A parts supplier needs a replacement radiator for a compact car with an automatic gearbox. It cools the engine and must cool the gearbox oil as well. It stands on the car's four rubber mounts, carries both fans, and must fit without changes to the car. A mechanic must be able to drain it by hand, without tools. It meets hot water-glycol, road salt and temperatures from -30 to 120 °C.

The maker is a vehicle heat-exchanger works. It has few aluminium welders, and its moulding machines inject at no more than 150 MPa.

| Need | Target or limit |
|---|---|
| Volume | 30,000 a year |
| Works cost | 45 euros |
| Heat to air | 30 kW, coolant entering 60 K above the air, air at 8 m/s |
| Room | 750 wide, 530 high, 120 deep; cooling face at most 25 deep |
| Dry mass | 3.2 kg at most |
| Coolant side | Small bayonet cap, 108 kPa; tight at 145 kPa |
| Oil side | Holds 3.4 MPa |
| Road shock | 5 g, with 3 kg of fans and 2 kg of coolant |

Fixed by the car, in mm. X runs to the right from the middle, seen from the front; height is from the lower pins' shoulders; rearward distances are from the plane of the pins.

| Interface | Place |
|---|---|
| Lower pins, 13 x 18, pointing down | x ±281, height 0 |
| Upper pins, 11 x 19, pointing up | x ±306, height 419 |
| Inlet hose, 28 | x -148, height 413, to 60 rearward |
| Outlet hose, 28 | x -205, height 9.5, to 60 rearward |
| Fan bolts, M6, upper | x -269, height 413.5; x -100, 72, 236, height 408.5 |
| Fan bolts, M6, lower | x -240, -100, 72, 236, height 13.5 |
| Fan mounting plane | 32 rearward |
| Overflow and oil hoses | 8 mm, from the rear |

The designer's answer:

## What the car fixes, and the loads

The pins, hoses and fan bolts all lie in two bands, one above the cooling face and one below it. That decides much of the layout.

- **Coolant pressure.** The test pressure of 145 kPa acts on each tank inside its seal, about 673 x 38 mm: 0.145 x 25,500 = 3.7 kN trying to lift the tank off.
- **Oil pressure.** 3.4 MPa is over twenty times the coolant test, so the oil needs round, narrow passages.
- **Shock.** 2.9 kg of radiator, 3 kg of fans and 2 kg of coolant at 5 g give 7.9 x 49 = 387 N. Sideways that is 97 N a pin if shared evenly; downward, the two lower pins carry it all.

## Which way the coolant runs, and in what

| Choice | Alternative | Why it loses |
|---|---|---|
| Tanks above and below, coolant falling | Tanks at the sides | Pins and fan bolts lie above and below, so they would need two more carriers |
| One row of tubes 16 deep | Two rows | Two rows of 16 take 32 of the 25 mm allowed; two rows of 12 fit, but mean 130 tubes |
| Aluminium core | Copper and brass | Tubes and fins fill 510 cm³. At half the gauge, brass still weighs 2.2 kg against 1.4, and the radiator reaches 3.7 kg |
| Moulded tanks, crimped on | Aluminium tanks | Four pins, eight fan bosses, two hose stubs and a neck make 15 pieces to weld on. The cost aim and the few welders rule that out |
| Oil cooler inside the lower tank | Oil cooler in front of the core | Only 9 mm of depth is left there |

## Thin tubes that lean on their fins

The core is 658 wide, 350 high and 16 deep: 65 flat tubes, 16 x 2, at a pitch of 10, with 66 fins 8 high between and outside them. The tube wall is 0.3. Left alone, its 14 mm flat would see 0.145 x 14² / (2 x 0.3²) = 158 MPa, far above the yield of soft 3003. Brazed to fin walls 1.25 apart, it spans almost nothing. Each 0.1 mm fin wall carries 0.145 x 1.25 / 0.1 = 1.8 MPa.

A channel of 1.2 mm sheet backs the outermost fin on each side. The fins carry the braze layer, so the tubes can be plain strip.

The fins are plain waves without louvres, which keeps the form rolls simple. Their walls give 66 x 281 x 8 x 16 x 2 = 4.7 m².

## Holding nylon to soft aluminium

Brazing leaves the headers soft, so they are 2.5 mm thick. At 145 kPa I estimate local bending of about 50 MPa in 2 mm sheet, above the roughly 40 MPa yield of soft 3003; 2.5 mm brings it to 50 x (2 / 2.5)² = 32 MPa. Their undersides stand 349 apart, which keeps the upper pins at 419, and the fins end 0.5 inside the hollows of the decks. Each is a tray with a raised, slotted deck and a gasket groove round it. The tank's foot stands on the gasket, and 136 tabs are bent over the foot's ledge. Pressure loads each tab with 3,700 / 136 = 27 N, on top of the gasket's own push.

The gasket is squeezed from 2.7 to 2.0 mm, or 26%. The tabs' tips end over its middle line, so the ledge is held down above the gasket.

The tubes tie the two headers together. Only the pressure over their own bores pulls on them: 0.145 x 1,370 = 200 N, or 0.3 MPa over 65 x 10 mm² of wall.

## A top tank that follows its flow

The inlet stub, 28 across, needs a roof 36.5 above the foot. Away from it the flow falls, so the roof drops to 19.5. The stub's bore is at least 22.5, or 398 mm². The tubes together offer 1,370 mm²; how evenly they share the flow is to be tested.

The filler neck stands at the hump, 23.5 forward of the pins' plane. Its overflow nipple can then point rearward and end at 16, ahead of the fans' plane at 32. The nipple opens between the cap's seat and its rim, so only coolant that has passed the valve reaches it.

Each fan bolt pulls a square nut against the back plate of a moulded pocket. Metal threads suit repeated fitting better than threads in nylon.

## Oil inside coolant

The cooler is two brass tubes, one in the other, with a 1.5 mm oil gap. Coolant touches the outside and runs through the bore. At 3.4 MPa the outer tube sees 3.4 x 17 / (2 x 0.5) = 58 MPa. Four corrugated sleeves in the gap spread the oil.

Two fittings pass through the rear wall. Nylon creeps, so a disc spring under each nut keeps up the load. The seat inside is as wide as the spring, 28 mm, so the wall is squeezed and not dished. The collar round it needs flat wall up to 36 mm from the foot. The tank's plain section, 41 deep, turns into its corner radius at 33, so the floor bulges to 44 at each fitting.

## Draining by hand

A winged, hollow plug sits behind the fans' plane. Five turns move it 6.25 mm, which brings its side hole, ending 5.75 mm below the head, clear of the boss.

## Materials and processes

| Piece | Material | Process and what it asks |
|---|---|---|
| Tube | 3003-H14 | Seam-welded on a tube mill: one section, round edges |
| Fin | 3003 brazing sheet | Folded from foil: even pitch and height |
| Header | 3003 brazing sheet | Blanked, drawn, pierced, notched: one thickness, 1.5 mm radii |
| Side support | 3003 brazing sheet | Stamped and bent: bend radius of one thickness |
| Tanks | PA66-GF30, hydrolysis-stabilised | Injection moulded with slides: 2.5 mm wall, draft, cored pins |
| Gasket | EPDM | Compression moulded, parted at half height, off the sealing faces |
| Drain plug | PA66-GF30, hydrolysis-stabilised | Moulded, then skimmed and threaded |
| Cooler tubes | Brass C260 | Cut from drawn tube; outer drilled, inner expanded |
| Turbulator | Brass C260 | Stamped strip folded to a sleeve |
| Cooler fitting | Brass CW617N | Turned from bar, saddle milled |
| Oil connector | 11SMnPb30, zinc plated | Turned from hexagon bar |

At 30,000 a year the moulds and press tools pay for themselves.

Bought: eight M6 square nuts, two M14 x 1 nuts, two disc springs, two copper washers and three O-rings.

## Heat first, rubber last

1. Stack supports, fins and tubes, push on the headers, and braze in one furnace pass.
2. Slide the sleeves and inner tube into the outer tube, expand the inner tube, and solder its ends and the fittings.
3. Put O-rings on the fittings, lay the cooler in the lower tank, and fit springs and nuts.
4. Lay in the gaskets, press on the tanks and crimp.
5. Stake in the fan nuts; fit connectors and drain plug.
6. Test both circuits with air.

## Check against the brief

| Target | Verdict |
|---|---|
| 30,000 a year | To be tested: the processes suit it, but their rates must be proved in production |
| 45 euros | Not costed: material, bought parts, labour and tooling have still to be added up. Moulded-on pins, bosses and stubs, a single brazing pass and plain tubes serve it |
| 30 kW | Missed as drawn. The air warms about 14 K, leaving some 50 K on average: 30,000 / (4.7 x 50) = 128 W/m²K, which is high for plain fins. They must be louvred, at the price of dearer form rolls and more resistance to the air. The louvres' pitch, angle and length have to be worked out, and the core then tested |
| Room | Met: 683 of 750 wide, 476.5 of 530 high, 104 of 120 deep; core 16 of 25 deep |
| 3.2 kg | Met: 2.9 kg |
| Cap; tight at 145 kPa | Cap seat drawn 15.5 below a rim 41 across; fit with the cap and tightness to be tested |
| Oil at 3.4 MPa | To be tested; 58 MPa in the outer tube. First work out, for brass softened by soldering, the stress at its 7 mm oil holes and the inner tube's resistance to collapse |
| 5 g | To be tested. Upper pin loaded at its tip: 97 x 19 / 123 mm³ = 15 MPa. Uneven sharing, the pins' sharp roots, the fan bosses and hot nylon are not yet in the sums and must be |
| Car's interfaces | Met as drawn: pins at ±281 and ±306, shoulders 419 apart; hose stubs at heights 413 and 9.5, to 60 rearward; eight fan bolts at their places, plane at 32. Moulded spacings are to be measured |
| Drain by hand | Met by its sizes, but about 5 mm of coolant stays on the tank's floor, and 8 mm in its bulges |
| Gearbox oil cooled | Not shown: the buyer must give the oil's heat and flow, and the cooler be worked out for them |
| Road salt, -30 to 120 °C | Not shown. Alloys must be chosen so that the fins corrode before the tubes, and a core salt-sprayed; nylon and gaskets need checking at both temperatures |

Weak spots as drawn:

- **Headers.** The 32 MPa of local bending is an estimate, not far below the yield of roughly 40 MPa. The first cores must show whether they take a set. The tube slots, 2.1 wide, are narrower than the sheet is thick, so a press trial must show that the punches last.
- **Tank filling.** One gate at the end keeps warp down, but the melt runs about 270 wall thicknesses. PA6-GF30 would need an estimated 134 of the machine's 150 MPa; for PA66-GF30, which freezes sooner, the pressure has still to be estimated. The mould trial decides.
- **Top tank bow.** I expect about 3.4 mm sideways when loose. Some 350 N presses it straight into the groove, and the crimp holds it. Both figures are for PA6-GF30; PA66-GF30 shrinks a little more, so the mould trial must check them.
- **Ageing.** A tank that turns brittle in hot glycol can burst and scald someone, so tanks and drain plug are of hydrolysis-stabilised PA66-GF30, as is usual for radiators, and not of plain PA6. That grade still needs a long soak test, and brass beside aluminium depends on the coolant's inhibitor.

The model that follows still has plain fins, and they hold up its release.

design.py (build123d, millimetres) builds the pieces and their assembly, and ends with product, the parts list, where each made piece names the folder of its shop programs. Its other words: bodies: what moves as one, the first standing still; joins: how the copies of a body hold; joints: a tree, each at 0 in the pose drawn; holds_by: the pair that keeps a setting, or hand, or load; stops: copies that meet at the end of a range; order: each copy with the way it comes from, and how far; show: about six seconds of the product at work; stands: false if it is held, hung or bolted down; mounted: what a wall, door or bench holds; set: formed after fitting; comes_out: pulls right out; part_of: the larger machine; yearly: how many are made in a year; spec: the ratings, loads, sizes and flows of such a product.

FILE: design.py
"""Downflow car radiator: a brazed aluminium core between two crimped nylon tanks, with a gearbox oil cooler in the lower one."""
from math import asin, atan2, cos, degrees, hypot, pi, radians, sin, tan

from build123d import *


# Core
TUBES, PITCH, CORE_H, CORE_D, TUBE_T = 65, 10, 349, 16, 2
TUBE_L, TUBE_WALL = 368, 0.3
FIN_H, FIN_PITCH, FIN_WALLS = PITCH - TUBE_T, 1.25, 281
FOIL = 0.1
CORE_W = TUBES * PITCH + FIN_H
BRAZE_GAP = 0.05  # a side; the tube ends are expanded in their slots to this gap, but drawn straight

# Side support
FLANGE, FLANGE_L, FLANGE_STUB, SUPPORT_L = 12, 317, 4, 345
SUPPORT_HOLE, SUPPORT_HOLE_AT, SUPPORT_HOLE_SPAN = 3.5, 7.5, 290
SHEET, SHEET_R = 1.2, 1.2  # thickness, inside radius
LUG_W, LUG_L = 10, 7.5  # each end is bent in and brazed under the header's deck

# Header, gasket and tank foot
HEADER_L, HEADER_H, TAB_W = 683, 9, 7
HEADER_W, HEADER_R = 47.5, 13
PLATE, PLATE_R = 2.5, 1.5  # thickness, which carries the pressure when soft from the furnace, and inside radius
GROOVE, GROOVE_SLOPE = 5, 30  # the gasket groove's width, and the lean of its inner wall
TAB_R, TAB_REACH = 0.4, 4.8
GASKET_W, GASKET_H, GASKET_SET = 3.4, 2.7, 2  # free section, and height under the foot
NIB, NIB_PITCH, NIBS = 2, 80, 8  # keep the gasket under the tabs' tips
FOOT_Z = PLATE + GASKET_SET
FOOT_H = HEADER_H - PLATE - FOOT_Z
FOOT_IN, GASKET_IN, WALL_IN = PLATE + 0.2, TAB_REACH, TAB_REACH + 0.3  # foot, gasket's middle and tank wall, in from the header's outline
RIM_H = HEADER_H - PLATE - TAB_R
DECK = RIM_H - PLATE  # rise of the slotted deck, level with the rim

# Both tanks are built foot down, with heights from the foot
WALL, DRAFT, PAD_DRAFT, CORE_DRAFT = 2.5, 1.5, 1, 0.6
TANK_L, TANK_W, TANK_R = HEADER_L - 2 * WALL_IN, HEADER_W - 2 * WALL_IN, HEADER_R - WALL_IN
GATE_W, GATE_H, GATE_CLEAR = 3.5, PLATE, 0.5  # the gate's lug on the foot, as high as the end tabs and clear behind them
GATE_X, GATE_Y = FOOT_IN - HEADER_L / 2, (PITCH + TAB_W + GATE_W) / 2 + GATE_CLEAR
KNEE_R, PAD_CORNER, PAD_EDGE, PAD_PROUD = 9, 1.8, 0.7, 0.2
STUB_D, STUB_BEAD, STUB_STOP, STUB_END = 28, 29.8, 33, 60  # for 28 mm hose
BOSS_W, BOSS_UP, BOSS_DIP = 18.5, 8.5, 2  # fan bosses
BOSS_FRONT, BOSS_BACK, BOSS_DOWN, BOSS_GUSSET, NUT_SEAT = 13, 32, 7.5, 6, 29
NUT_AF, NUT_T, NUT_PLAY, BOLT, BOLT_HOLE = 10, 5, 0.3, 6, 6.6  # DIN 557 M6
STAKE_W, STAKE_DENT, STAKE_H = 3, 1.2, 1.2  # a hot punch dents each ear and spreads a lug over the nut

# Top tank
LOW_H, HUMP_H = 19.5, 36.5
TOP_LINE = [(-TANK_L / 2, LOW_H), (-256, LOW_H), (-238, HUMP_H), (-106, HUMP_H), (8, LOW_H), (TANK_L / 2, LOW_H)]
TOP_PIN_X, TOP_PIN_D, TOP_PIN_L, BLOCK_L, BLOCK_H = 306, 11, 19, 37, 28.5
RIB_T, RIB_H = 2, 8.5  # a cross of ribs under each upper pin
NECK_X, NECK_Y, NECK_H = -201, -23.5, 68
NECK_PAD_L, NECK_PAD_H, PEDESTAL_L, PEDESTAL_BACK = 59, 37, 36, -3.5
TOP_PADS = [(-TOP_PIN_X, BLOCK_L, BLOCK_H), (TOP_PIN_X, BLOCK_L, BLOCK_H), (NECK_X, NECK_PAD_L, NECK_PAD_H), (185, 43, 20.5)]  # x, length, height
LABEL_X, LABEL_L, LABEL_W, LABEL_H = 124, 32, 19, 0.7
PIP_X, PIP_D, PIP_H = -154, 8, 2
RIM_D, RIM_T, CUP_D, CUP_H, CUP_CONE, BARREL_D, CHIN_H, CHIN_ANGLE = 41, 2.5, 37, 16, 4, 25, 21, 38
CAP_BORE, SEAT_DEPTH, EAR_GAP, EAR_ANGLE, RAMP, EAR_STOP = 31, 15.5, 12, 30, 1.5, 2  # small bayonet radiator cap, 108 kPa
NIPPLE_D, NIPPLE_BORE, NIPPLE_H, NIPPLE_END = 8, 4.5, 56, 16  # for 8 mm hose, above the seat and below the cap's ears
INLET = (-148, 22.5)  # x, height
TOP_BOSSES = [(-269, 23), (-100, 18), (72, 18), (236, 18)]  # x, height of the nut

# Bottom tank: it is fitted upside down, so its x runs from right to left
END_H, DEEP_H, DEEP_X, BULGE_H, BULGE_RAMP = 15.5, 41, 245, 44, 7
BULGES = [(-199, 47), (151, 58)]  # x, length
BRACKET_X, BRACKET_L, BRACKET_H, BRACKET_RIB_X, GUSSET_X, GUSSET_H = 282, 51, 32.5, 285, 328, 28
POCKET_H = END_H + 0.5  # the floor of the brackets' pockets
LOW_PIN_X, LOW_PIN_D, LOW_PIN_L = 281, 13, 18
OUTLET = (205, 23)
LOW_BOSSES = [(x, 19) for x in (-236, -72, 100, 240)]

# Drain
DRAIN, DRAIN_END, DRAIN_BOSS_D = (-20, 31), 49, 18  # (x, height), rear face, diameter
DRAIN_MOUTH = 8  # plain bore that clears the plug's side hole and the run-out of its thread
PLUG_D, PLUG_PITCH, PLUG_L, PLUG_PLAIN, PLUG_BORE, SPOUT_D, SPOUT_AT = 10, 1.25, 28, 6, 4.5, 3.5, 4  # M10 x 1.25
PLUG_HEAD_D, PLUG_HEAD_T, WING_H, WING_T = 20, 3, 8, 4
PLUG_CORD, PLUG_GLAND_H, PLUG_GLAND_W = 2, 1.55, 2.6  # O-ring and its seat

# Oil cooler
COOLER_D, COOLER_WALL, COOLER_H, COOLER_OVER = 18, 0.5, 20, 22
LINER_STOCK, COOLER_INNER_D = 13.5, 14  # the liner as it goes in, and expanded against the turbulators
PORT_SPAN, PORT_X = BULGES[1][0] - BULGES[0][0], (BULGES[0][0] + BULGES[1][0]) / 2
COOLER_L = PORT_SPAN + 2 * COOLER_OVER
CUFF_L, CUFF_CONE, SOLDER_GAP = 10, 6, 0.05
TURBULATORS, TURBULATOR_L, TURBULATOR_WAVES = 4, 80, 10
TURBULATOR_T, TURBULATOR_R, TURBULATOR_SEAM, TURBULATOR_GRIP = 0.2, 0.3, 0.4, 0.04
OIL_BORE, FINE_PITCH, CHAMFER = 7, 1, 0.6
COLLAR_D, COLLAR_H, FITTING_H = 32, 5.5, 11  # the last: from the cooler's axis to the tank's wall
CORD, GLAND_H = 1.5, 1.15  # the fittings' O-rings
STUD_D, STUD_HOLE, PORT_D = 14, 14.4, 10
MOUTH_D, MOUTH_L = 10.5, 1.5  # the port's plain mouth clears the run-out of the connector's thread
WASHER_D, WASHER_BORE, WASHER_T, LOCKNUT_AF, LOCKNUT_T, SEAL_T = 28, 14.2, 1, 21, 7, 1  # DIN 2093 B 28, ISO 4035 M14 x 1, DIN 7603 A 10 x 14
SEAT_D = WASHER_D  # the fitting's seat backs the tank's wall out to the disc spring's rim
STUD_L = WALL + WASHER_T + LOCKNUT_T
CONNECTOR_AF, CONNECTOR_HEX, CONNECTOR_THREAD, CONNECTOR_BORE = 14, 5, SEAL_T + MOUTH_L + PORT_D, 5.5
SPIGOT_D, SPIGOT_BEAD, SPIGOT_L = 8, 9, 22  # for 8 mm hose

TUBE_X = [(i - (TUBES - 1) / 2) * PITCH for i in range(TUBES)]
FIN_X = [(i - TUBES / 2) * PITCH for i in range(TUBES + 1)]
MID_Z = CORE_H / 2 + FOOT_Z + BRACKET_H + LOW_PIN_L
UP = (Align.CENTER, Align.CENTER, Align.MIN)


def rearward(x, z, y=0):
    """A place whose z points to the rear."""
    return Pos(x, y, z) * Rot(-90, 0, 0)


def turned(*points):
    """A solid of revolution about z, from (radius, z)."""
    with BuildPart() as body:
        with BuildSketch(Plane.XZ):
            Polygon(*points, align=None)
        revolve(axis=Axis.Z)
    return body.part


def outline(inset, mode=Mode.ADD):
    """The header's outline, drawn in by inset."""
    return RectangleRounded(HEADER_L - 2 * inset, HEADER_W - 2 * inset, HEADER_R - inset, mode=mode)


# ---- Core

def make_tube():
    with BuildPart() as tube:
        with BuildSketch():
            SlotOverall(CORE_D, TUBE_T, rotation=90)
            SlotOverall(CORE_D - 2 * TUBE_WALL, TUBE_T - 2 * TUBE_WALL, rotation=90, mode=Mode.SUBTRACT)
        extrude(amount=TUBE_L / 2, both=True)
    return tube.part


def make_fin():
    # Square waves without louvres
    def side(way):
        for i in range(FIN_WALLS):
            x = i * FIN_PITCH - way * (-1) ** i * FOIL / 2
            low, high = (FOIL, FIN_H) if way > 0 else (0, FIN_H - FOIL)
            ends = [(x, 0 if i == 0 else low), (x, high)][::(-1) ** i]
            yield from ends if i < FIN_WALLS - 1 else [ends[0], (x, FIN_H)]

    with BuildPart() as fin:
        with BuildSketch(Plane.XZ):
            Polygon(*side(-1), *reversed([*side(1)]), align=None)
        extrude(amount=-CORE_D)
    return fin.part


def channel(plane, width, depth, length):
    """Sheet bent to a U, its back on the plane's x axis."""
    with BuildPart() as bent:
        with BuildSketch(plane):
            with Locations((0, depth)):
                RectangleRounded(width, 2 * depth, SHEET_R + SHEET)
                RectangleRounded(width - 2 * SHEET, 2 * (depth - SHEET), SHEET_R, mode=Mode.SUBTRACT)
            Rectangle(width, 2 * depth, mode=Mode.INTERSECT)
        extrude(amount=length / 2, both=True)
    return bent.part


def make_side_support():
    """A channel along y, its web on z = 0."""
    taper_end = FLANGE_L / 2 + FLANGE - FLANGE_STUB
    half = [(SUPPORT_L / 2, 0), (SUPPORT_L / 2, FLANGE_STUB), (taper_end, FLANGE_STUB), (FLANGE_L / 2, FLANGE)]
    with BuildPart() as support:
        add(channel(Plane.XZ, CORE_D, FLANGE, SUPPORT_L))
        with BuildSketch(Plane.YZ):
            Polygon(*half, *[(-y, z) for y, z in reversed(half)], align=None)
            with Locations((-SUPPORT_HOLE_SPAN / 2, SUPPORT_HOLE_AT), (SUPPORT_HOLE_SPAN / 2, SUPPORT_HOLE_AT)):
                Circle(SUPPORT_HOLE / 2, mode=Mode.SUBTRACT)
        extrude(amount=CORE_D, both=True, mode=Mode.INTERSECT)
        add(channel(Plane((0, 0, SHEET), (0, -1, 0), (1, 0, 0)), CORE_H + 2 * DECK, LUG_L, LUG_W))
    return support.part


def header_form(inset, height):
    """All that lies above the header's underside (inset 0) or its upper side (inset PLATE)."""
    with BuildPart() as form:
        with BuildSketch(Plane.XY.offset(inset)):
            outline(inset)
        extrude(amount=height - inset)
        with BuildSketch(Plane.XY.offset(inset)):
            outline(PLATE + GROOVE + (PLATE - inset) * tan(radians(45 - GROOVE_SLOPE / 2)))
        extrude(amount=DECK, taper=GROOVE_SLOPE, mode=Mode.SUBTRACT)
        floor, deck = form.edges().filter_by(Plane.XY).group_by(Axis.Z)[:2]
        fillet(deck, PLATE_R + inset)
        fillet(floor, PLATE_R + PLATE - inset)
    return form.part


def make_header(crimped=True):
    # A tray with a gasket groove, a slotted deck and a ring of tabs. The slots have no collars
    bend_r = TAB_R + PLATE
    with BuildPart() as tab:
        with BuildSketch(Plane.YZ):
            if crimped:
                with Locations((bend_r, 0)):
                    Circle(bend_r)
                    Circle(TAB_R, mode=Mode.SUBTRACT)
                Rectangle(bend_r, bend_r, align=Align.MIN, mode=Mode.INTERSECT)
                with Locations((bend_r, TAB_R)):
                    Rectangle(TAB_REACH - bend_r, PLATE, align=Align.MIN)
            else:
                Rectangle(PLATE, pi / 2 * (TAB_R + PLATE / 2) + TAB_REACH - bend_r, align=Align.MIN)
        extrude(amount=TAB_W / 2, both=True)
    along = [Rot(0, 0, a) * Pos(x, -HEADER_W / 2, RIM_H) for a in (0, 180) for x in FIN_X]
    across = [Rot(0, 0, a) * Pos(x, -HEADER_L / 2, RIM_H) for a in (90, 270) for x in (-PITCH / 2, PITCH / 2)]
    with BuildPart() as header:
        add(header_form(0, RIM_H))
        add(header_form(PLATE, HEADER_H), mode=Mode.SUBTRACT)
        with BuildSketch(Plane.XY.offset(DECK)):
            with Locations([(x, 0) for x in TUBE_X]):
                SlotOverall(CORE_D + 2 * BRAZE_GAP, TUBE_T + 2 * BRAZE_GAP, rotation=90)
        extrude(amount=PLATE, mode=Mode.SUBTRACT)
        with Locations(along + across):
            add(tab.part)
    return header.part


def make_gasket():
    """As moulded: its nibs place it in the groove, and the tank's foot squeezes it to GASKET_SET."""
    nib_in = PLATE + NIB / 2
    with BuildPart() as gasket:
        with BuildSketch():
            outline(GASKET_IN - GASKET_W / 2)
            outline(GASKET_IN + GASKET_W / 2, Mode.SUBTRACT)
        extrude(amount=GASKET_H)
        fillet(gasket.edges().filter_by(Plane.XY), GASKET_H / 2 - 0.1)
        with BuildSketch(Plane.XY.offset(GASKET_H / 2)):
            with GridLocations(NIB_PITCH, HEADER_W - 2 * nib_in, NIBS, 2):
                Circle(NIB / 2)
            with GridLocations(HEADER_L - 2 * nib_in, 0, 2, 1):
                Circle(NIB / 2)
        extrude(amount=NIB / 4, both=True)
    return gasket.part


# ---- Tanks

def pad(length, width, height):
    with BuildPart() as block:
        with BuildSketch():
            RectangleRounded(length, width, PAD_CORNER)
        extrude(amount=height, taper=PAD_DRAFT)
        fillet(block.edges().group_by(Axis.Z)[-1], PAD_EDGE)
    return block.part


def tank_form(line, pads, inset):
    """A tank's outside (inset 0) or its room (inset WALL), under a roof line, with square-edged pads."""
    lean = tan(radians(DRAFT))
    roof = [(line[0][0] + line[0][1] * lean, line[0][1]), *line[1:-1], (line[-1][0] - line[-1][1] * lean, line[-1][1])]
    below = 10
    with BuildPart() as form:
        with BuildSketch(Plane.XZ) as side:
            Polygon((TANK_L / 2 + below * lean, -below), *reversed(roof), (-TANK_L / 2 - below * lean, -below), align=None)
            fillet(side.vertices().filter_by(lambda v: v.Y > 0), KNEE_R)
            if inset:
                offset(amount=-inset)
        extrude(amount=TANK_W / 2 - inset, both=True)
        draft(form.faces().filter_by(Plane.XZ), Plane.XY, DRAFT)
        walls = form.faces().sort_by(Axis.Y)
        fillet([e for f in (walls[0], walls[-1]) for e in f.edges() if e.center().Z > 0], TANK_R - inset)
        split(bisect_by=Plane.XY)
        for x, length, height in pads:
            add(Pos(x, 0) * pad(length - 2 * inset, TANK_W - 2 * inset + (-PAD_PROUD if inset else 2 * PAD_PROUD), height - inset))
    return form.part


def foot():
    """The ledge under the tabs. A lug at one end takes the gate, above the header's rim and away from the gasket."""
    with BuildPart() as ledge:
        with BuildSketch():
            outline(FOOT_IN)
        extrude(amount=FOOT_H, taper=PAD_DRAFT)
        fillet(ledge.edges().group_by(Axis.Z)[-1], TAB_R)
        with BuildSketch(Plane.XY.offset(FOOT_H - TAB_R)):
            with Locations((GATE_X, GATE_Y)):
                Rectangle(WALL_IN + WALL / 2 - FOOT_IN, GATE_W, align=(Align.MIN, Align.CENTER))
        extrude(amount=TAB_R + GATE_H, taper=PAD_DRAFT)
    return ledge.part


def pin(d, length):
    """A mounting pin, cored from its tip."""
    r, lean = d / 2, length * tan(radians(PAD_DRAFT))
    return turned((0, -1), (r, -1), (r, 0), (r - lean, length - 1), (r - lean - 0.8, length), (r - WALL, length), (r - WALL - lean, 0), (0, 0))


def stub():
    """A hose stub along z, with a shoulder that stops the hose and a bead that keeps it on."""
    r, bead, root = STUB_D / 2, STUB_BEAD / 2, TANK_W / 2 - TANK_R - 1
    return turned((0, root), (bead + 0.5, root), (bead + 0.1, STUB_STOP), (r, STUB_STOP), (r, STUB_END - 7), (bead, STUB_END - 6),
                  (bead, STUB_END - 4), (r - 0.5, STUB_END), (0, STUB_END))


def bore(d, start, end):
    """A core pin's hole along z, widening toward its end."""
    return turned((0, start), (d / 2, start), (d / 2 + (end - start) * tan(radians(CORE_DRAFT)), end), (0, end))


def stub_bore():
    return bore(STUB_D - 2 * WALL - 0.5, TANK_W / 2 - TANK_R - WALL, STUB_END)


def fan_boss(staked):
    """Two ears and a back plate round a slot for a square nut, whose middle is at z = 0; two gussets carry it."""
    low, floor, backward = -BOSS_DOWN - BOSS_GUSSET, -NUT_AF / 2, (Align.CENTER, Align.MAX)
    with BuildPart() as boss:
        with BuildSketch(Plane.XY.offset(low)):
            with Locations((0, BOSS_BACK)):
                Rectangle(BOSS_W, BOSS_BACK - BOSS_FRONT, align=backward)
        extrude(amount=BOSS_UP - low, taper=PAD_DRAFT)
        fillet(boss.edges().group_by(Axis.Z)[-1], 1.5)
        with BuildSketch(Plane.YZ):
            Polygon((BOSS_FRONT, low), (BOSS_BACK, low), (BOSS_BACK, -BOSS_DOWN), align=None)
        extrude(amount=BOSS_W, both=True, mode=Mode.SUBTRACT)
        with BuildSketch(Plane.XZ.offset(-BOSS_BACK)):
            with Locations((0, -BOSS_DOWN)):
                Rectangle(BOSS_W - 2 * WALL, 2 * BOSS_GUSSET, align=backward)
        extrude(amount=BOSS_BACK - BOSS_FRONT, taper=PAD_DRAFT, mode=Mode.SUBTRACT)
        slot = [(NUT_AF + NUT_PLAY, NUT_SEAT, NUT_T + NUT_PLAY), (BOLT_HOLE + 1, NUT_SEAT - 1, NUT_T + 2), (NUT_AF + 1, NUT_SEAT - NUT_T - 2, BOSS_FRONT)]
        for width, y, depth in slot:
            with BuildSketch(Plane.XY.offset(floor)):
                with Locations((0, y)):
                    Rectangle(width, depth, align=backward)
            extrude(amount=BOSS_UP - floor, taper=-CORE_DRAFT, mode=Mode.SUBTRACT)
        with Locations((0, NUT_SEAT, BOSS_UP - BOSS_DIP)):
            Box(NUT_AF + 1, 2 * NUT_T + 6, BOSS_DIP, align=UP, mode=Mode.SUBTRACT)
        with Locations(rearward(0, 0, BOSS_BACK)):
            Hole(BOLT_HOLE / 2, NUT_T)
        if staked:
            with Locations([(side * NUT_AF / 2, NUT_SEAT - NUT_T / 2, NUT_AF / 2) for side in (-1, 1)]):
                Box(2 * STAKE_DENT, STAKE_W, BOSS_UP, align=UP, mode=Mode.SUBTRACT)
                Box(2 * STAKE_DENT, STAKE_W, STAKE_H, align=UP)
    return boss.part


def chin(inset):
    """The neck's sloping floor: its underside (inset 0) or its upper side (inset WALL)."""
    return Plane((0, -TANK_W / 2 - NECK_Y, CHIN_H), (1, 0, 0), (0, sin(radians(CHIN_ANGLE)), cos(radians(CHIN_ANGLE)))).offset(inset)


def ear_gaps():
    """Where the cap's two ears pass the rim."""
    with BuildPart() as gaps:
        with BuildSketch(Plane.XY.offset(NECK_H)):
            Rectangle(RIM_D + 4, EAR_GAP, rotation=EAR_ANGLE)
            Circle(CUP_D / 2, mode=Mode.SUBTRACT)
        extrude(amount=-RIM_T - RAMP - EAR_STOP)
    return gaps.part


def neck():
    """Barrel, cup and rim; under the rim two ramps draw the cap down and end in its stops."""
    cup, under, r = NECK_H - CUP_H, NECK_H - RIM_T, RIM_D / 2
    side = [(BARREL_D / 2, 0), (BARREL_D / 2, cup - CUP_CONE), (CUP_D / 2, cup)]
    with BuildPart() as ramp:
        with BuildSketch(Plane.XZ):
            Polygon((-0.7 * r, under), (-0.7 * r, under - RAMP - EAR_STOP), (-0.55 * r, under - RAMP - EAR_STOP), (-0.55 * r, under - RAMP),
                    (-0.2 * r, under - RAMP), (0.9 * r, under), align=None)
        extrude(amount=r)
        Cylinder(r, NECK_H, align=UP, mode=Mode.INTERSECT)
    with BuildPart() as body:
        add(turned((0, 0), *side, (CUP_D / 2, under), (r, under), (r, NECK_H - 0.5), (r - 0.5, NECK_H), (0, NECK_H)))
        with BuildSketch(Plane.XZ):
            Polygon(*side, *[(-x, z) for x, z in reversed(side)], align=None)
        extrude(amount=NECK_Y + TANK_W / 2 - WALL)
        split(bisect_by=chin(0))
        with PolarLocations(0, 2):
            add(ramp.part)
        add(ear_gaps(), mode=Mode.SUBTRACT)
    return body.part


def neck_bore():
    seat, r = NECK_H - SEAT_DEPTH, BARREL_D / 2 - WALL
    with BuildPart() as room:
        add(turned((0, 0), (r - seat * tan(radians(CORE_DRAFT)), 0), (r, seat), (CAP_BORE / 2 - 0.2, seat), (CAP_BORE / 2, NECK_H), (0, NECK_H)))
        split(bisect_by=chin(WALL))
    return room.part

def top_form(inset):
    with BuildPart() as form:
        add(tank_form(TOP_LINE, TOP_PADS, inset))
        with BuildSketch(Plane.XY.offset(HUMP_H - WALL)):
            with Locations((NECK_X, PEDESTAL_BACK - inset)):
                Trapezoid(PEDESTAL_L - 2 * inset, TANK_W / 2 - 1 + PEDESTAL_BACK - 2 * inset, 90 - PAD_DRAFT, align=(Align.CENTER, Align.MAX))
        extrude(amount=NECK_H - CUP_H - HUMP_H + WALL - 1.6 * inset, taper=PAD_DRAFT)
        if inset:
            for length, width in ((BLOCK_L - WALL, RIB_T), (RIB_T, TANK_W - WALL)):
                with BuildSketch(Plane.XY.offset(BLOCK_H - WALL)):
                    with GridLocations(2 * TOP_PIN_X, 0, 2, 1):
                        Rectangle(length, width)
                extrude(amount=-RIB_H, taper=CORE_DRAFT, mode=Mode.SUBTRACT)
    return form.part

def make_top_tank(staked=True):
    r = NIPPLE_D / 2
    with BuildPart() as tank:
        add(top_form(0))
        add(foot())
        with Locations((-TOP_PIN_X, 0, BLOCK_H), (TOP_PIN_X, 0, BLOCK_H)):
            add(pin(TOP_PIN_D, TOP_PIN_L))
        with Locations((LABEL_X, 0, LOW_H)):
            Box(LABEL_L, LABEL_W, 2 * LABEL_H)
        with Locations((PIP_X, 0, HUMP_H)):
            Cone(PIP_D / 2, PIP_D / 2 - WALL, PIP_H, align=UP)
        with Locations((NECK_X, NECK_Y)):
            add(neck())
        with Locations(rearward(NECK_X, NIPPLE_H)):
            add(turned((0, NECK_Y), (r + 0.5, NECK_Y), (r, NIPPLE_END), (0, NIPPLE_END)))
        with Locations(rearward(*INLET)):
            add(stub())
        with Locations([(x, 0, z) for x, z in TOP_BOSSES]):
            add(fan_boss(staked))
        add(top_form(WALL), mode=Mode.SUBTRACT)
        with Locations((NECK_X, NECK_Y)):
            add(neck_bore(), mode=Mode.SUBTRACT)
        with Locations(rearward(NECK_X, NIPPLE_H)):
            add(bore(NIPPLE_BORE, NECK_Y, NIPPLE_END), mode=Mode.SUBTRACT)
        with Locations(rearward(*INLET)):
            add(stub_bore(), mode=Mode.SUBTRACT)
    return tank.part


def bottom_form(inset):
    shoulder = DEEP_X + DEEP_H - END_H
    bulges = []
    for x, length in BULGES:
        a, b = x - length / 2, x + length / 2
        bulges += [(a - BULGE_RAMP, DEEP_H), (a, BULGE_H), (b, BULGE_H), (b + BULGE_RAMP, DEEP_H)]
    line = [(-TANK_L / 2, END_H), (-shoulder, END_H), (-DEEP_X, DEEP_H), *bulges, (DEEP_X, DEEP_H), (shoulder, END_H), (TANK_L / 2, END_H)]
    return tank_form(line, [(x, BRACKET_L, POCKET_H) for x in (-BRACKET_X, BRACKET_X) if inset], inset)


def bracket():
    """The box under a lower pin: pocketed from front and rear, with a gusset toward the tank's end."""
    left, right = BRACKET_X - BRACKET_L / 2, BRACKET_X + BRACKET_L / 2
    with BuildPart() as gusset:
        with BuildSketch(Plane.XY.offset(END_H - 1)):
            with Locations((right - 1, 0)):
                Rectangle(GUSSET_X - right + 3, WALL, align=(Align.MIN, Align.CENTER))
        extrude(amount=GUSSET_H - END_H + 2, taper=PAD_DRAFT)
        split(bisect_by=Plane((GUSSET_X, 0, END_H), (0, 1, 0), (GUSSET_H - END_H, 0, GUSSET_X - right)), keep=Keep.BOTTOM)
    with BuildPart() as box:
        add(Pos(BRACKET_X, 0) * pad(BRACKET_L, TANK_W + 2 * PAD_PROUD, BRACKET_H))
        with BuildSketch(Plane.XZ.offset(WALL / 2)):
            for a, b in ((left + WALL + 0.5, BRACKET_RIB_X - WALL / 2), (BRACKET_RIB_X + WALL / 2, right - WALL - 0.5)):
                with Locations((a, POCKET_H)):
                    RectangleRounded(b - a, BRACKET_H - WALL - POCKET_H, PAD_EDGE, align=Align.MIN)
        pockets = extrude(amount=TANK_W / 2, taper=-PAD_DRAFT, mode=Mode.SUBTRACT)
        mirror(pockets, Plane.XZ, mode=Mode.SUBTRACT)
        add(gusset.part)
        with Locations((LOW_PIN_X, 0, BRACKET_H)):
            add(pin(LOW_PIN_D, LOW_PIN_L))
    return box.part


def port(x):
    """On the inside of the bottom tank's rear wall, z out through the wall."""
    return Pos(x, TANK_W / 2 - WALL, 0) * Rot(DRAFT, 0, 0) * rearward(0, COOLER_H)


def make_bottom_tank(staked=True, drain_bore=PLUG_D):
    with BuildPart() as tank:
        add(bottom_form(0))
        add(foot())
        with PolarLocations(0, 2):
            add(bracket())
        with Locations(rearward(*OUTLET)):
            add(stub())
        with Locations(rearward(*DRAIN)):
            add(turned((0, 0), (DRAIN_BOSS_D / 2 + DRAIN_END * tan(radians(CORE_DRAFT)), 0), (DRAIN_BOSS_D / 2, DRAIN_END), (0, DRAIN_END)))
        with Locations([(x, 0, z) for x, z in LOW_BOSSES]):
            add(fan_boss(staked))
        add(bottom_form(WALL), mode=Mode.SUBTRACT)
        with Locations(rearward(*OUTLET)):
            add(stub_bore(), mode=Mode.SUBTRACT)
        with Locations(rearward(*DRAIN, DRAIN_END)):
            CounterBoreHole(PLUG_D / 2 + 0.15, PLUG_D / 2 + PLUG_GLAND_W, PLUG_GLAND_H, DRAIN_MOUTH)
            Hole(drain_bore / 2, DRAIN_END - TANK_W / 2 + TANK_R + WALL)
        with Locations([rearward(x, port(x).position.Z, TANK_W / 2) for x, _ in BULGES]):
            Hole(STUD_HOLE / 2, TANK_W / 2)
    return tank.part


def make_drain_plug(stock=0):
    """Backed out five turns, the side hole of its hollow shank stands clear of the boss and lets the coolant out."""
    with BuildPart() as plug:
        with BuildSketch():
            Circle(PLUG_HEAD_D / 2)
        extrude(amount=PLUG_HEAD_T, taper=PAD_DRAFT)
        with BuildSketch(Plane.XY.offset(PLUG_HEAD_T)):
            SlotOverall(PLUG_HEAD_D - 1, WING_T)
        extrude(amount=WING_H, taper=PAD_DRAFT)
        with BuildSketch():
            Circle(PLUG_D / 2 + stock)
        extrude(amount=-PLUG_L, taper=PAD_DRAFT if stock else 0)
        chamfer(plug.edges().sort_by(Axis.Z)[0], CHAMFER)
        add(bore(PLUG_BORE, 0, PLUG_L), rotation=(180, 0, 0), mode=Mode.SUBTRACT)
        with BuildSketch(Plane.XZ):
            with Locations((0, -SPOUT_AT)):
                Circle(SPOUT_D / 2)
        extrude(amount=PLUG_D, mode=Mode.SUBTRACT)
    return plug.part


# ---- Oil cooler: its tubes lie along x, its ports point along z

def make_cooler_shell():
    with BuildPart() as shell:
        with BuildSketch(Plane.YZ):
            Circle(COOLER_D / 2)
            Circle(COOLER_D / 2 - COOLER_WALL, mode=Mode.SUBTRACT)
        extrude(amount=COOLER_L / 2, both=True)
        with Locations((-PORT_SPAN / 2, 0, COOLER_D / 2), (PORT_SPAN / 2, 0, COOLER_D / 2)):
            Hole(OIL_BORE / 2, COOLER_D / 2)
    return shell.part


def make_cooler_liner():
    """The inner tube, expanded in place: its length clamps the turbulators, its ends meet the shell, and it thins as it stretches."""
    r, cuff, end = COOLER_INNER_D / 2, COOLER_D / 2 - COOLER_WALL - SOLDER_GAP, COOLER_L / 2
    outside = [(end - CUFF_L - CUFF_CONE, r), (end - CUFF_L, cuff), (end, cuff)]
    half = outside + [(x, y - COOLER_WALL * LINER_STOCK / 2 / y) for x, y in reversed(outside)]
    with BuildPart() as liner:
        with BuildSketch():
            Polygon(*half, *[(-x, y) for x, y in reversed(half)], align=None)
        revolve(axis=Axis.X)
    return liner.part


def turbulator_wave():
    """Corners of the strip's middle line, from a root round to the same root, and the angles of its root and crest folds."""
    half, fold = pi / TURBULATOR_WAVES, TURBULATOR_R + TURBULATOR_T / 2
    root = COOLER_INNER_D / 2 - TURBULATOR_GRIP + TURBULATOR_R + TURBULATOR_T
    crest = COOLER_D / 2 - COOLER_WALL - TURBULATOR_R - TURBULATOR_T
    run, rise = crest * sin(half), crest * cos(half) - root
    slope = atan2(rise, run) + asin(2 * fold / hypot(run, rise))
    radii = (root - fold / cos(slope), crest + fold / cos(slope + half))
    corners = [Vector(radii[i % 2], 0).rotate(Axis.Z, degrees(i * half)) for i in range(2 * TURBULATOR_WAVES + 1)]
    return corners, degrees(2 * slope), degrees(2 * (slope + half))


def make_turbulator():
    c = turbulator_wave()[0]
    ends = [p + (q - p).normalized() * TURBULATOR_SEAM for p, q in ((c[0], c[1]), (c[-1], c[-2]))]
    with BuildPart() as sleeve:
        with BuildSketch(Plane.YZ):
            with BuildLine():
                FilletPolyline(ends[0], *c[1:-1], ends[1], radius=TURBULATOR_R + TURBULATOR_T / 2)
            trace(line_width=TURBULATOR_T)
        extrude(amount=TURBULATOR_L / 2, both=True)
    return sleeve.part


FITTING_LINE = [(STUD_D / 2 - CHAMFER, STUD_L), (STUD_D / 2, STUD_L - CHAMFER), (STUD_D / 2, 0), (SEAT_D / 2, 0), (SEAT_D / 2, -GLAND_H),
                (COLLAR_D / 2, -GLAND_H), (COLLAR_D / 2, -COLLAR_H)]


def make_cooler_fitting():
    """z = 0 bears on the inside of the tank's wall; the O-ring lies round this seat, and a saddle takes the shell."""
    with BuildPart() as fitting:
        add(turned(*FITTING_LINE, (PORT_D / 2, -COLLAR_H), (PORT_D / 2, STUD_L)))
        with Locations((0, 0, STUD_L)):
            Hole(MOUTH_D / 2, MOUTH_L)
        with Locations((0, 0, SOLDER_GAP - FITTING_H)):
            Cylinder(COOLER_D / 2, 2 * COLLAR_D, rotation=(0, 90, 0), mode=Mode.SUBTRACT)
    return fitting.part


SPIGOT_TOP = CONNECTOR_HEX + SPIGOT_L
SPIGOT_LINE = [(SPIGOT_D / 2 - 0.4, SPIGOT_TOP), (SPIGOT_BEAD / 2, SPIGOT_TOP - 3), (SPIGOT_BEAD / 2, SPIGOT_TOP - 4),
               (SPIGOT_D / 2, SPIGOT_TOP - 5), (SPIGOT_D / 2, CONNECTOR_HEX)]
SHANK_LINE = [(PORT_D / 2 - CHAMFER, -CONNECTOR_THREAD), (PORT_D / 2, CHAMFER - CONNECTOR_THREAD), (PORT_D / 2, 0)]


def make_oil_connector():
    with BuildPart() as connector:
        with BuildSketch():
            RegularPolygon(CONNECTOR_AF / 2, 6, major_radius=False)
        extrude(amount=CONNECTOR_HEX)
        add(turned((0, -CONNECTOR_THREAD), *SHANK_LINE, *reversed(SPIGOT_LINE), (0, SPIGOT_TOP)))
        Hole(CONNECTOR_BORE / 2)
    return connector.part


# ---- Bought

def make_ring(outside, inside, thickness):
    with BuildPart() as ring:
        Cylinder(outside / 2, thickness, align=UP)
        Hole(inside / 2)
    return ring.part


def make_nut(sides, across, thickness, thread):
    with BuildPart() as nut:
        with BuildSketch():
            RegularPolygon(across / 2, sides, major_radius=False, rotation=180 / sides)
        extrude(amount=thickness)
        Hole(thread / 2)
    return nut.part


def make_o_ring(inside, cord):
    with BuildPart() as ring:
        Torus((inside + cord) / 2, cord / 2)
    return ring.part


MIDDLE = Pos(0, 0, MID_Z)
HEADERS = [MIDDLE * Rot(0, a, 0) * Pos(0, 0, CORE_H / 2) for a in (0, 180)]
TOP, BOTTOM = (place * Pos(0, 0, FOOT_Z) for place in HEADERS)
PORTS = [BOTTOM * port(x) for x, _ in BULGES]
COOLER = BOTTOM * port(PORT_X) * Pos(0, 0, -FITTING_H)
SLEEVES = [Pos((i - (TURBULATORS - 1) / 2) * TURBULATOR_L, 0, 0) * Rot(i * 180 / TURBULATOR_WAVES, 0, 0) for i in range(TURBULATORS)]
PLUG = BOTTOM * rearward(*DRAIN, DRAIN_END)
NUTS = [place * rearward(x, z, NUT_SEAT - NUT_T) for place, bosses in ((TOP, TOP_BOSSES), (BOTTOM, LOW_BOSSES)) for x, z in bosses]

if __name__ == "__main__":
    tube, fin, support, header, gasket = make_tube(), make_fin(), make_side_support(), make_header(), make_gasket()
    turbulator, fitting, connector = make_turbulator(), make_cooler_fitting(), make_oil_connector()
    fitting_ring, washer, seal = make_o_ring(SEAT_D, CORD), make_ring(WASHER_D, WASHER_BORE, WASHER_T), make_ring(STUD_D, PORT_D + 0.2, SEAL_T)
    locknut, fan_nut = make_nut(6, LOCKNUT_AF, LOCKNUT_T, STUD_D), make_nut(4, NUT_AF, NUT_T, BOLT)
    fin_foot = Pos(-FIN_H / 2, -CORE_D / 2, (FIN_WALLS - 1) * FIN_PITCH / 2) * Rot(0, 90, 0)
    assembly = Compound(children=[
        *[MIDDLE * Pos(x, 0, 0) * tube for x in TUBE_X],  # Tube
        *[MIDDLE * Pos(x, 0, 0) * fin_foot * fin for x in FIN_X],  # Fin
        *[MIDDLE * Rot(0, 0, a) * Pos(CORE_W / 2, 0, 0) * Plane.YZ.location * support for a in (180, 0)],  # Side support
        *[place * header for place in HEADERS],  # Header
        *[place * Pos(0, 0, PLATE) * gasket for place in HEADERS],  # Gasket
        TOP * make_top_tank(),  # Top tank-1
        BOTTOM * make_bottom_tank(),  # Bottom tank-1
        *[place * fan_nut for place in NUTS],  # Fan nut
        PLUG * make_drain_plug(),  # Drain plug-1
        PLUG * Pos(0, 0, -PLUG_GLAND_H / 2) * make_o_ring(PLUG_D, PLUG_CORD),  # Drain O-ring-1
        COOLER * make_cooler_shell(),  # Cooler shell-1
        COOLER * make_cooler_liner(),  # Cooler liner-1
        *[COOLER * place * turbulator for place in SLEEVES],  # Turbulator
        *[place * fitting for place in PORTS],  # Cooler fitting
        *[place * Pos(0, 0, -GLAND_H / 2) * fitting_ring for place in PORTS],  # Fitting O-ring
        *[place * Pos(0, 0, WALL) * washer for place in PORTS],  # Disc spring
        *[place * Pos(0, 0, WALL + WASHER_T) * locknut for place in PORTS],  # Cooler nut
        *[place * Pos(0, 0, STUD_L) * seal for place in PORTS],  # Sealing washer
        *[place * Pos(0, 0, STUD_L + SEAL_T) * connector for place in PORTS],  # Oil connector
    ])


def copies(name, count):
    return [f"{name}-{i + 1}" for i in range(count)]


def thread(male, d, pitch, z0, z1):
    return {"male": male, "d": d, "pitch": pitch, "from": [0, 0, z0], "to": [0, 0, z1]}


def at(place, *point):
    return list((place * Pos(*point)).position)


CLAD, PLAIN = "aluminium 3003 brazing sheet", "aluminium 3003-H14"  # the fins carry the braze layer in place of the tubes
NYLON = "PA66-GF30"  # a hydrolysis-stabilised grade, for hot glycol
BLACK = "#2b2c2e plastic"
tubes, fins, headers, supports = copies("Tube", TUBES), copies("Fin", TUBES + 1), copies("Header", 2), copies("Side support", 2)
columns = [supports[0], *tubes, supports[1]]
fan_nuts, fittings, sleeves = copies("Fan nut", len(NUTS)), copies("Cooler fitting", 2), copies("Turbulator", TURBULATORS)
REAR = [a - b for a, b in zip(at(PORTS[0], 0, 0, 1), at(PORTS[0], 0, 0, 0))]

product = {
    "name": "Car radiator",
    "yearly": 30000,
    "part_of": "car engine cooling system",
    "stands": False,
    "mounted": ["Top tank-1", "Bottom tank-1"],  # by their four pins only, in the car's rubber cushions
    "pieces": {
        "Tube": {"folder": "tube", "material": PLAIN, "finish": "aluminium"},
        "Fin": {"folder": "fin", "material": CLAD, "finish": "aluminium"},
        "Side support": {"folder": "side_support", "material": CLAD, "finish": "aluminium"},
        "Header": {"folder": "header", "material": CLAD, "finish": "aluminium", "set": True},
        "Gasket": {"folder": "gasket", "material": "rubber EPDM", "finish": "black rubber"},
        "Top tank": {"folder": "top_tank", "material": NYLON, "finish": BLACK, "set": True},
        "Bottom tank": {"folder": "bottom_tank", "material": NYLON, "finish": BLACK, "set": True,
                        "threads": [{"male": False, "d": PLUG_D, "pitch": PLUG_PITCH, "from": [DRAIN[0], DRAIN_END - DRAIN_MOUTH, DRAIN[1]],
                                     "to": [DRAIN[0], TANK_W / 2 - WALL, DRAIN[1]]}]},
        "Drain plug": {"folder": "drain_plug", "material": NYLON, "finish": "white plastic", "threads": [thread(True, PLUG_D, PLUG_PITCH, -PLUG_L, -PLUG_PLAIN)]},
        "Cooler shell": {"folder": "cooler_shell", "material": "brass C260", "finish": "brass"},
        "Cooler liner": {"folder": "cooler_liner", "material": "brass C260", "finish": "brass", "set": True},
        "Turbulator": {"folder": "turbulator", "material": "brass C260", "finish": "brass"},
        "Cooler fitting": {"folder": "cooler_fitting", "material": "brass CW617N", "finish": "brass",
                           "threads": [thread(True, STUD_D, FINE_PITCH, STUD_L, 1.5 * FINE_PITCH),
                                       thread(False, PORT_D, FINE_PITCH, STUD_L - MOUTH_L, COOLER_D / 2 - FITTING_H)]},
        "Oil connector": {"folder": "oil_connector", "material": "free-cutting steel 11SMnPb30", "finish": "zinc steel",
                          "threads": [thread(True, PORT_D, FINE_PITCH, -CONNECTOR_THREAD, -SEAL_T)]},
        "Fan nut": {"bought": "square nut DIN 557 M6", "material": "steel", "finish": "zinc steel", "threads": [thread(False, BOLT, 1, 0, NUT_T)]},
        "Cooler nut": {"bought": "ISO4035 M14x1", "finish": "zinc steel"},
        # It keeps 1.3 kN on the nut as the nylon creeps; a cone when free, drawn flat as tightened
        "Disc spring": {"bought": "disc spring DIN 2093 B 28 x 14.2 x 1", "material": "spring steel", "finish": "zinc steel"},
        "Sealing washer": {"bought": "copper sealing washer DIN 7603 A 10 x 14", "material": "copper", "finish": "copper"},
        "Fitting O-ring": {"bought": "ORING 28x1.5", "material": "rubber EPDM"},
        "Drain O-ring": {"bought": "ORING 10x2", "material": "rubber EPDM"},
    },
    "bodies": {"radiator": ["Bottom tank-1"], "plug": ["Drain plug-1"]},
    "joins": [
        *[[column, header, "braze"] for column in columns for header in headers],
        *[[fin, column, "braze"] for i, fin in enumerate(fins) for column in columns[i:i + 2]],
        ["Header-1", "Top tank-1", "crimp"], ["Header-2", "Bottom tank-1", "crimp"],
        *[[sleeve, "Cooler liner-1", "crimp"] for sleeve in sleeves],  # clamped against the shell by expanding the liner
        *[[piece, "Cooler shell-1", "solder"] for piece in ["Cooler liner-1", *fittings]],  # silver solder
        *[["Top tank-1" if i < len(TOP_BOSSES) else "Bottom tank-1", nut, "stake"] for i, nut in enumerate(fan_nuts)],
    ],
    "joints": [{"name": "drain", "type": "screw", "on": "radiator", "moves": "plug", "at": at(PLUG, 0, 0, 0), "axis": [0, 1, 0],
                "pitch": PLUG_PITCH, "range": [0, 23 * 360], "comes_out": True, "holds_by": ["Drain O-ring-1", "Drain plug-1"]}],
    "stops": [{"joint": "drain", "at": 0, "between": ["Drain plug-1", "Bottom tank-1"]}],
    "order": [
        {"group": "core", "steps": [
            {"put": [columns[0]]},
            *[{"put": [layer], "from": [1, 0, 0], "travel": 16} for pair in zip(fins, columns[1:]) for layer in pair],
            {"put": ["Header-2"], "from": [0, 0, -1], "travel": 15},
            {"put": ["Header-1"], "from": [0, 0, 1], "travel": 15}]},
        {"put": ["@core"]},
        {"group": "cooler", "steps": [
            {"put": ["Cooler shell-1"]},
            *[{"put": [sleeves[i]], "from": [way, 0, 0], "travel": COOLER_L / 2 + 10} for i, way in ((1, 1), (2, -1), (0, 1), (3, -1))],
            {"put": ["Cooler liner-1"], "from": [1, 0, 0], "travel": COOLER_L + 10},
            {"put": fittings, "from": REAR, "travel": 15},
            {"put": copies("Fitting O-ring", 2), "from": REAR, "travel": 15}]},
        {"group": "lower tank", "steps": [
            {"put": ["Bottom tank-1"]},
            {"put": ["@cooler"], "path": [[-(STUD_L + 0.3) * v for v in REAR], [0, 0, 45]]},
            {"put": copies("Disc spring", 2), "from": REAR, "travel": 15},
            {"put": copies("Cooler nut", 2), "from": REAR, "travel": 15}]},
        {"put": ["Gasket-1"], "from": [0, 0, 1], "travel": 15},
        {"put": ["Top tank-1"], "from": [0, 0, 1], "travel": 20},
        {"put": ["Gasket-2"], "from": [0, 0, -1], "travel": 15},
        {"put": ["@lower tank"], "from": [0, 0, -1], "travel": 20},
        {"put": fan_nuts[:len(TOP_BOSSES)], "from": [0, 0, 1], "travel": 20},
        {"put": fan_nuts[len(TOP_BOSSES):], "from": [0, 0, -1], "travel": 20},
        {"put": copies("Sealing washer", 2), "from": REAR, "travel": 15},
        {"put": copies("Oil connector", 2), "from": REAR, "travel": 20},
        {"put": ["Drain O-ring-1"], "from": [0, 1, 0], "travel": 15},
        {"put": ["Drain plug-1"], "from": [0, 1, 0], "travel": PLUG_L + 5},
    ],
    "show": [{"move": {"drain": 12 * 360}, "seconds": 3}, {"move": {"drain": 0}, "seconds": 3}],

    "spec": {
        "size": [HEADER_L, None, 477], "grams": 2920,
        # Test pressures; in use the cap holds the coolant at 1.08 bar
        "loads": [{"in": "Top tank-1", "bar": 1.45}, {"in": "Bottom tank-1", "bar": 1.45}, {"in": "Cooler shell-1", "bar": 34}],
        "flows": [
            {"of": "coolant", "bar": 1.45, "in": at(TOP, INLET[0], STUB_END - 3, INLET[1]), "out": at(BOTTOM, OUTLET[0], STUB_END - 3, OUTLET[1])},
            {"of": "oil", "bar": 34, "in": at(PORTS[0], 0, 0, STUD_L + SPIGOT_TOP - 2), "out": at(PORTS[1], 0, 0, STUD_L + SPIGOT_TOP - 2)}],
    },
}
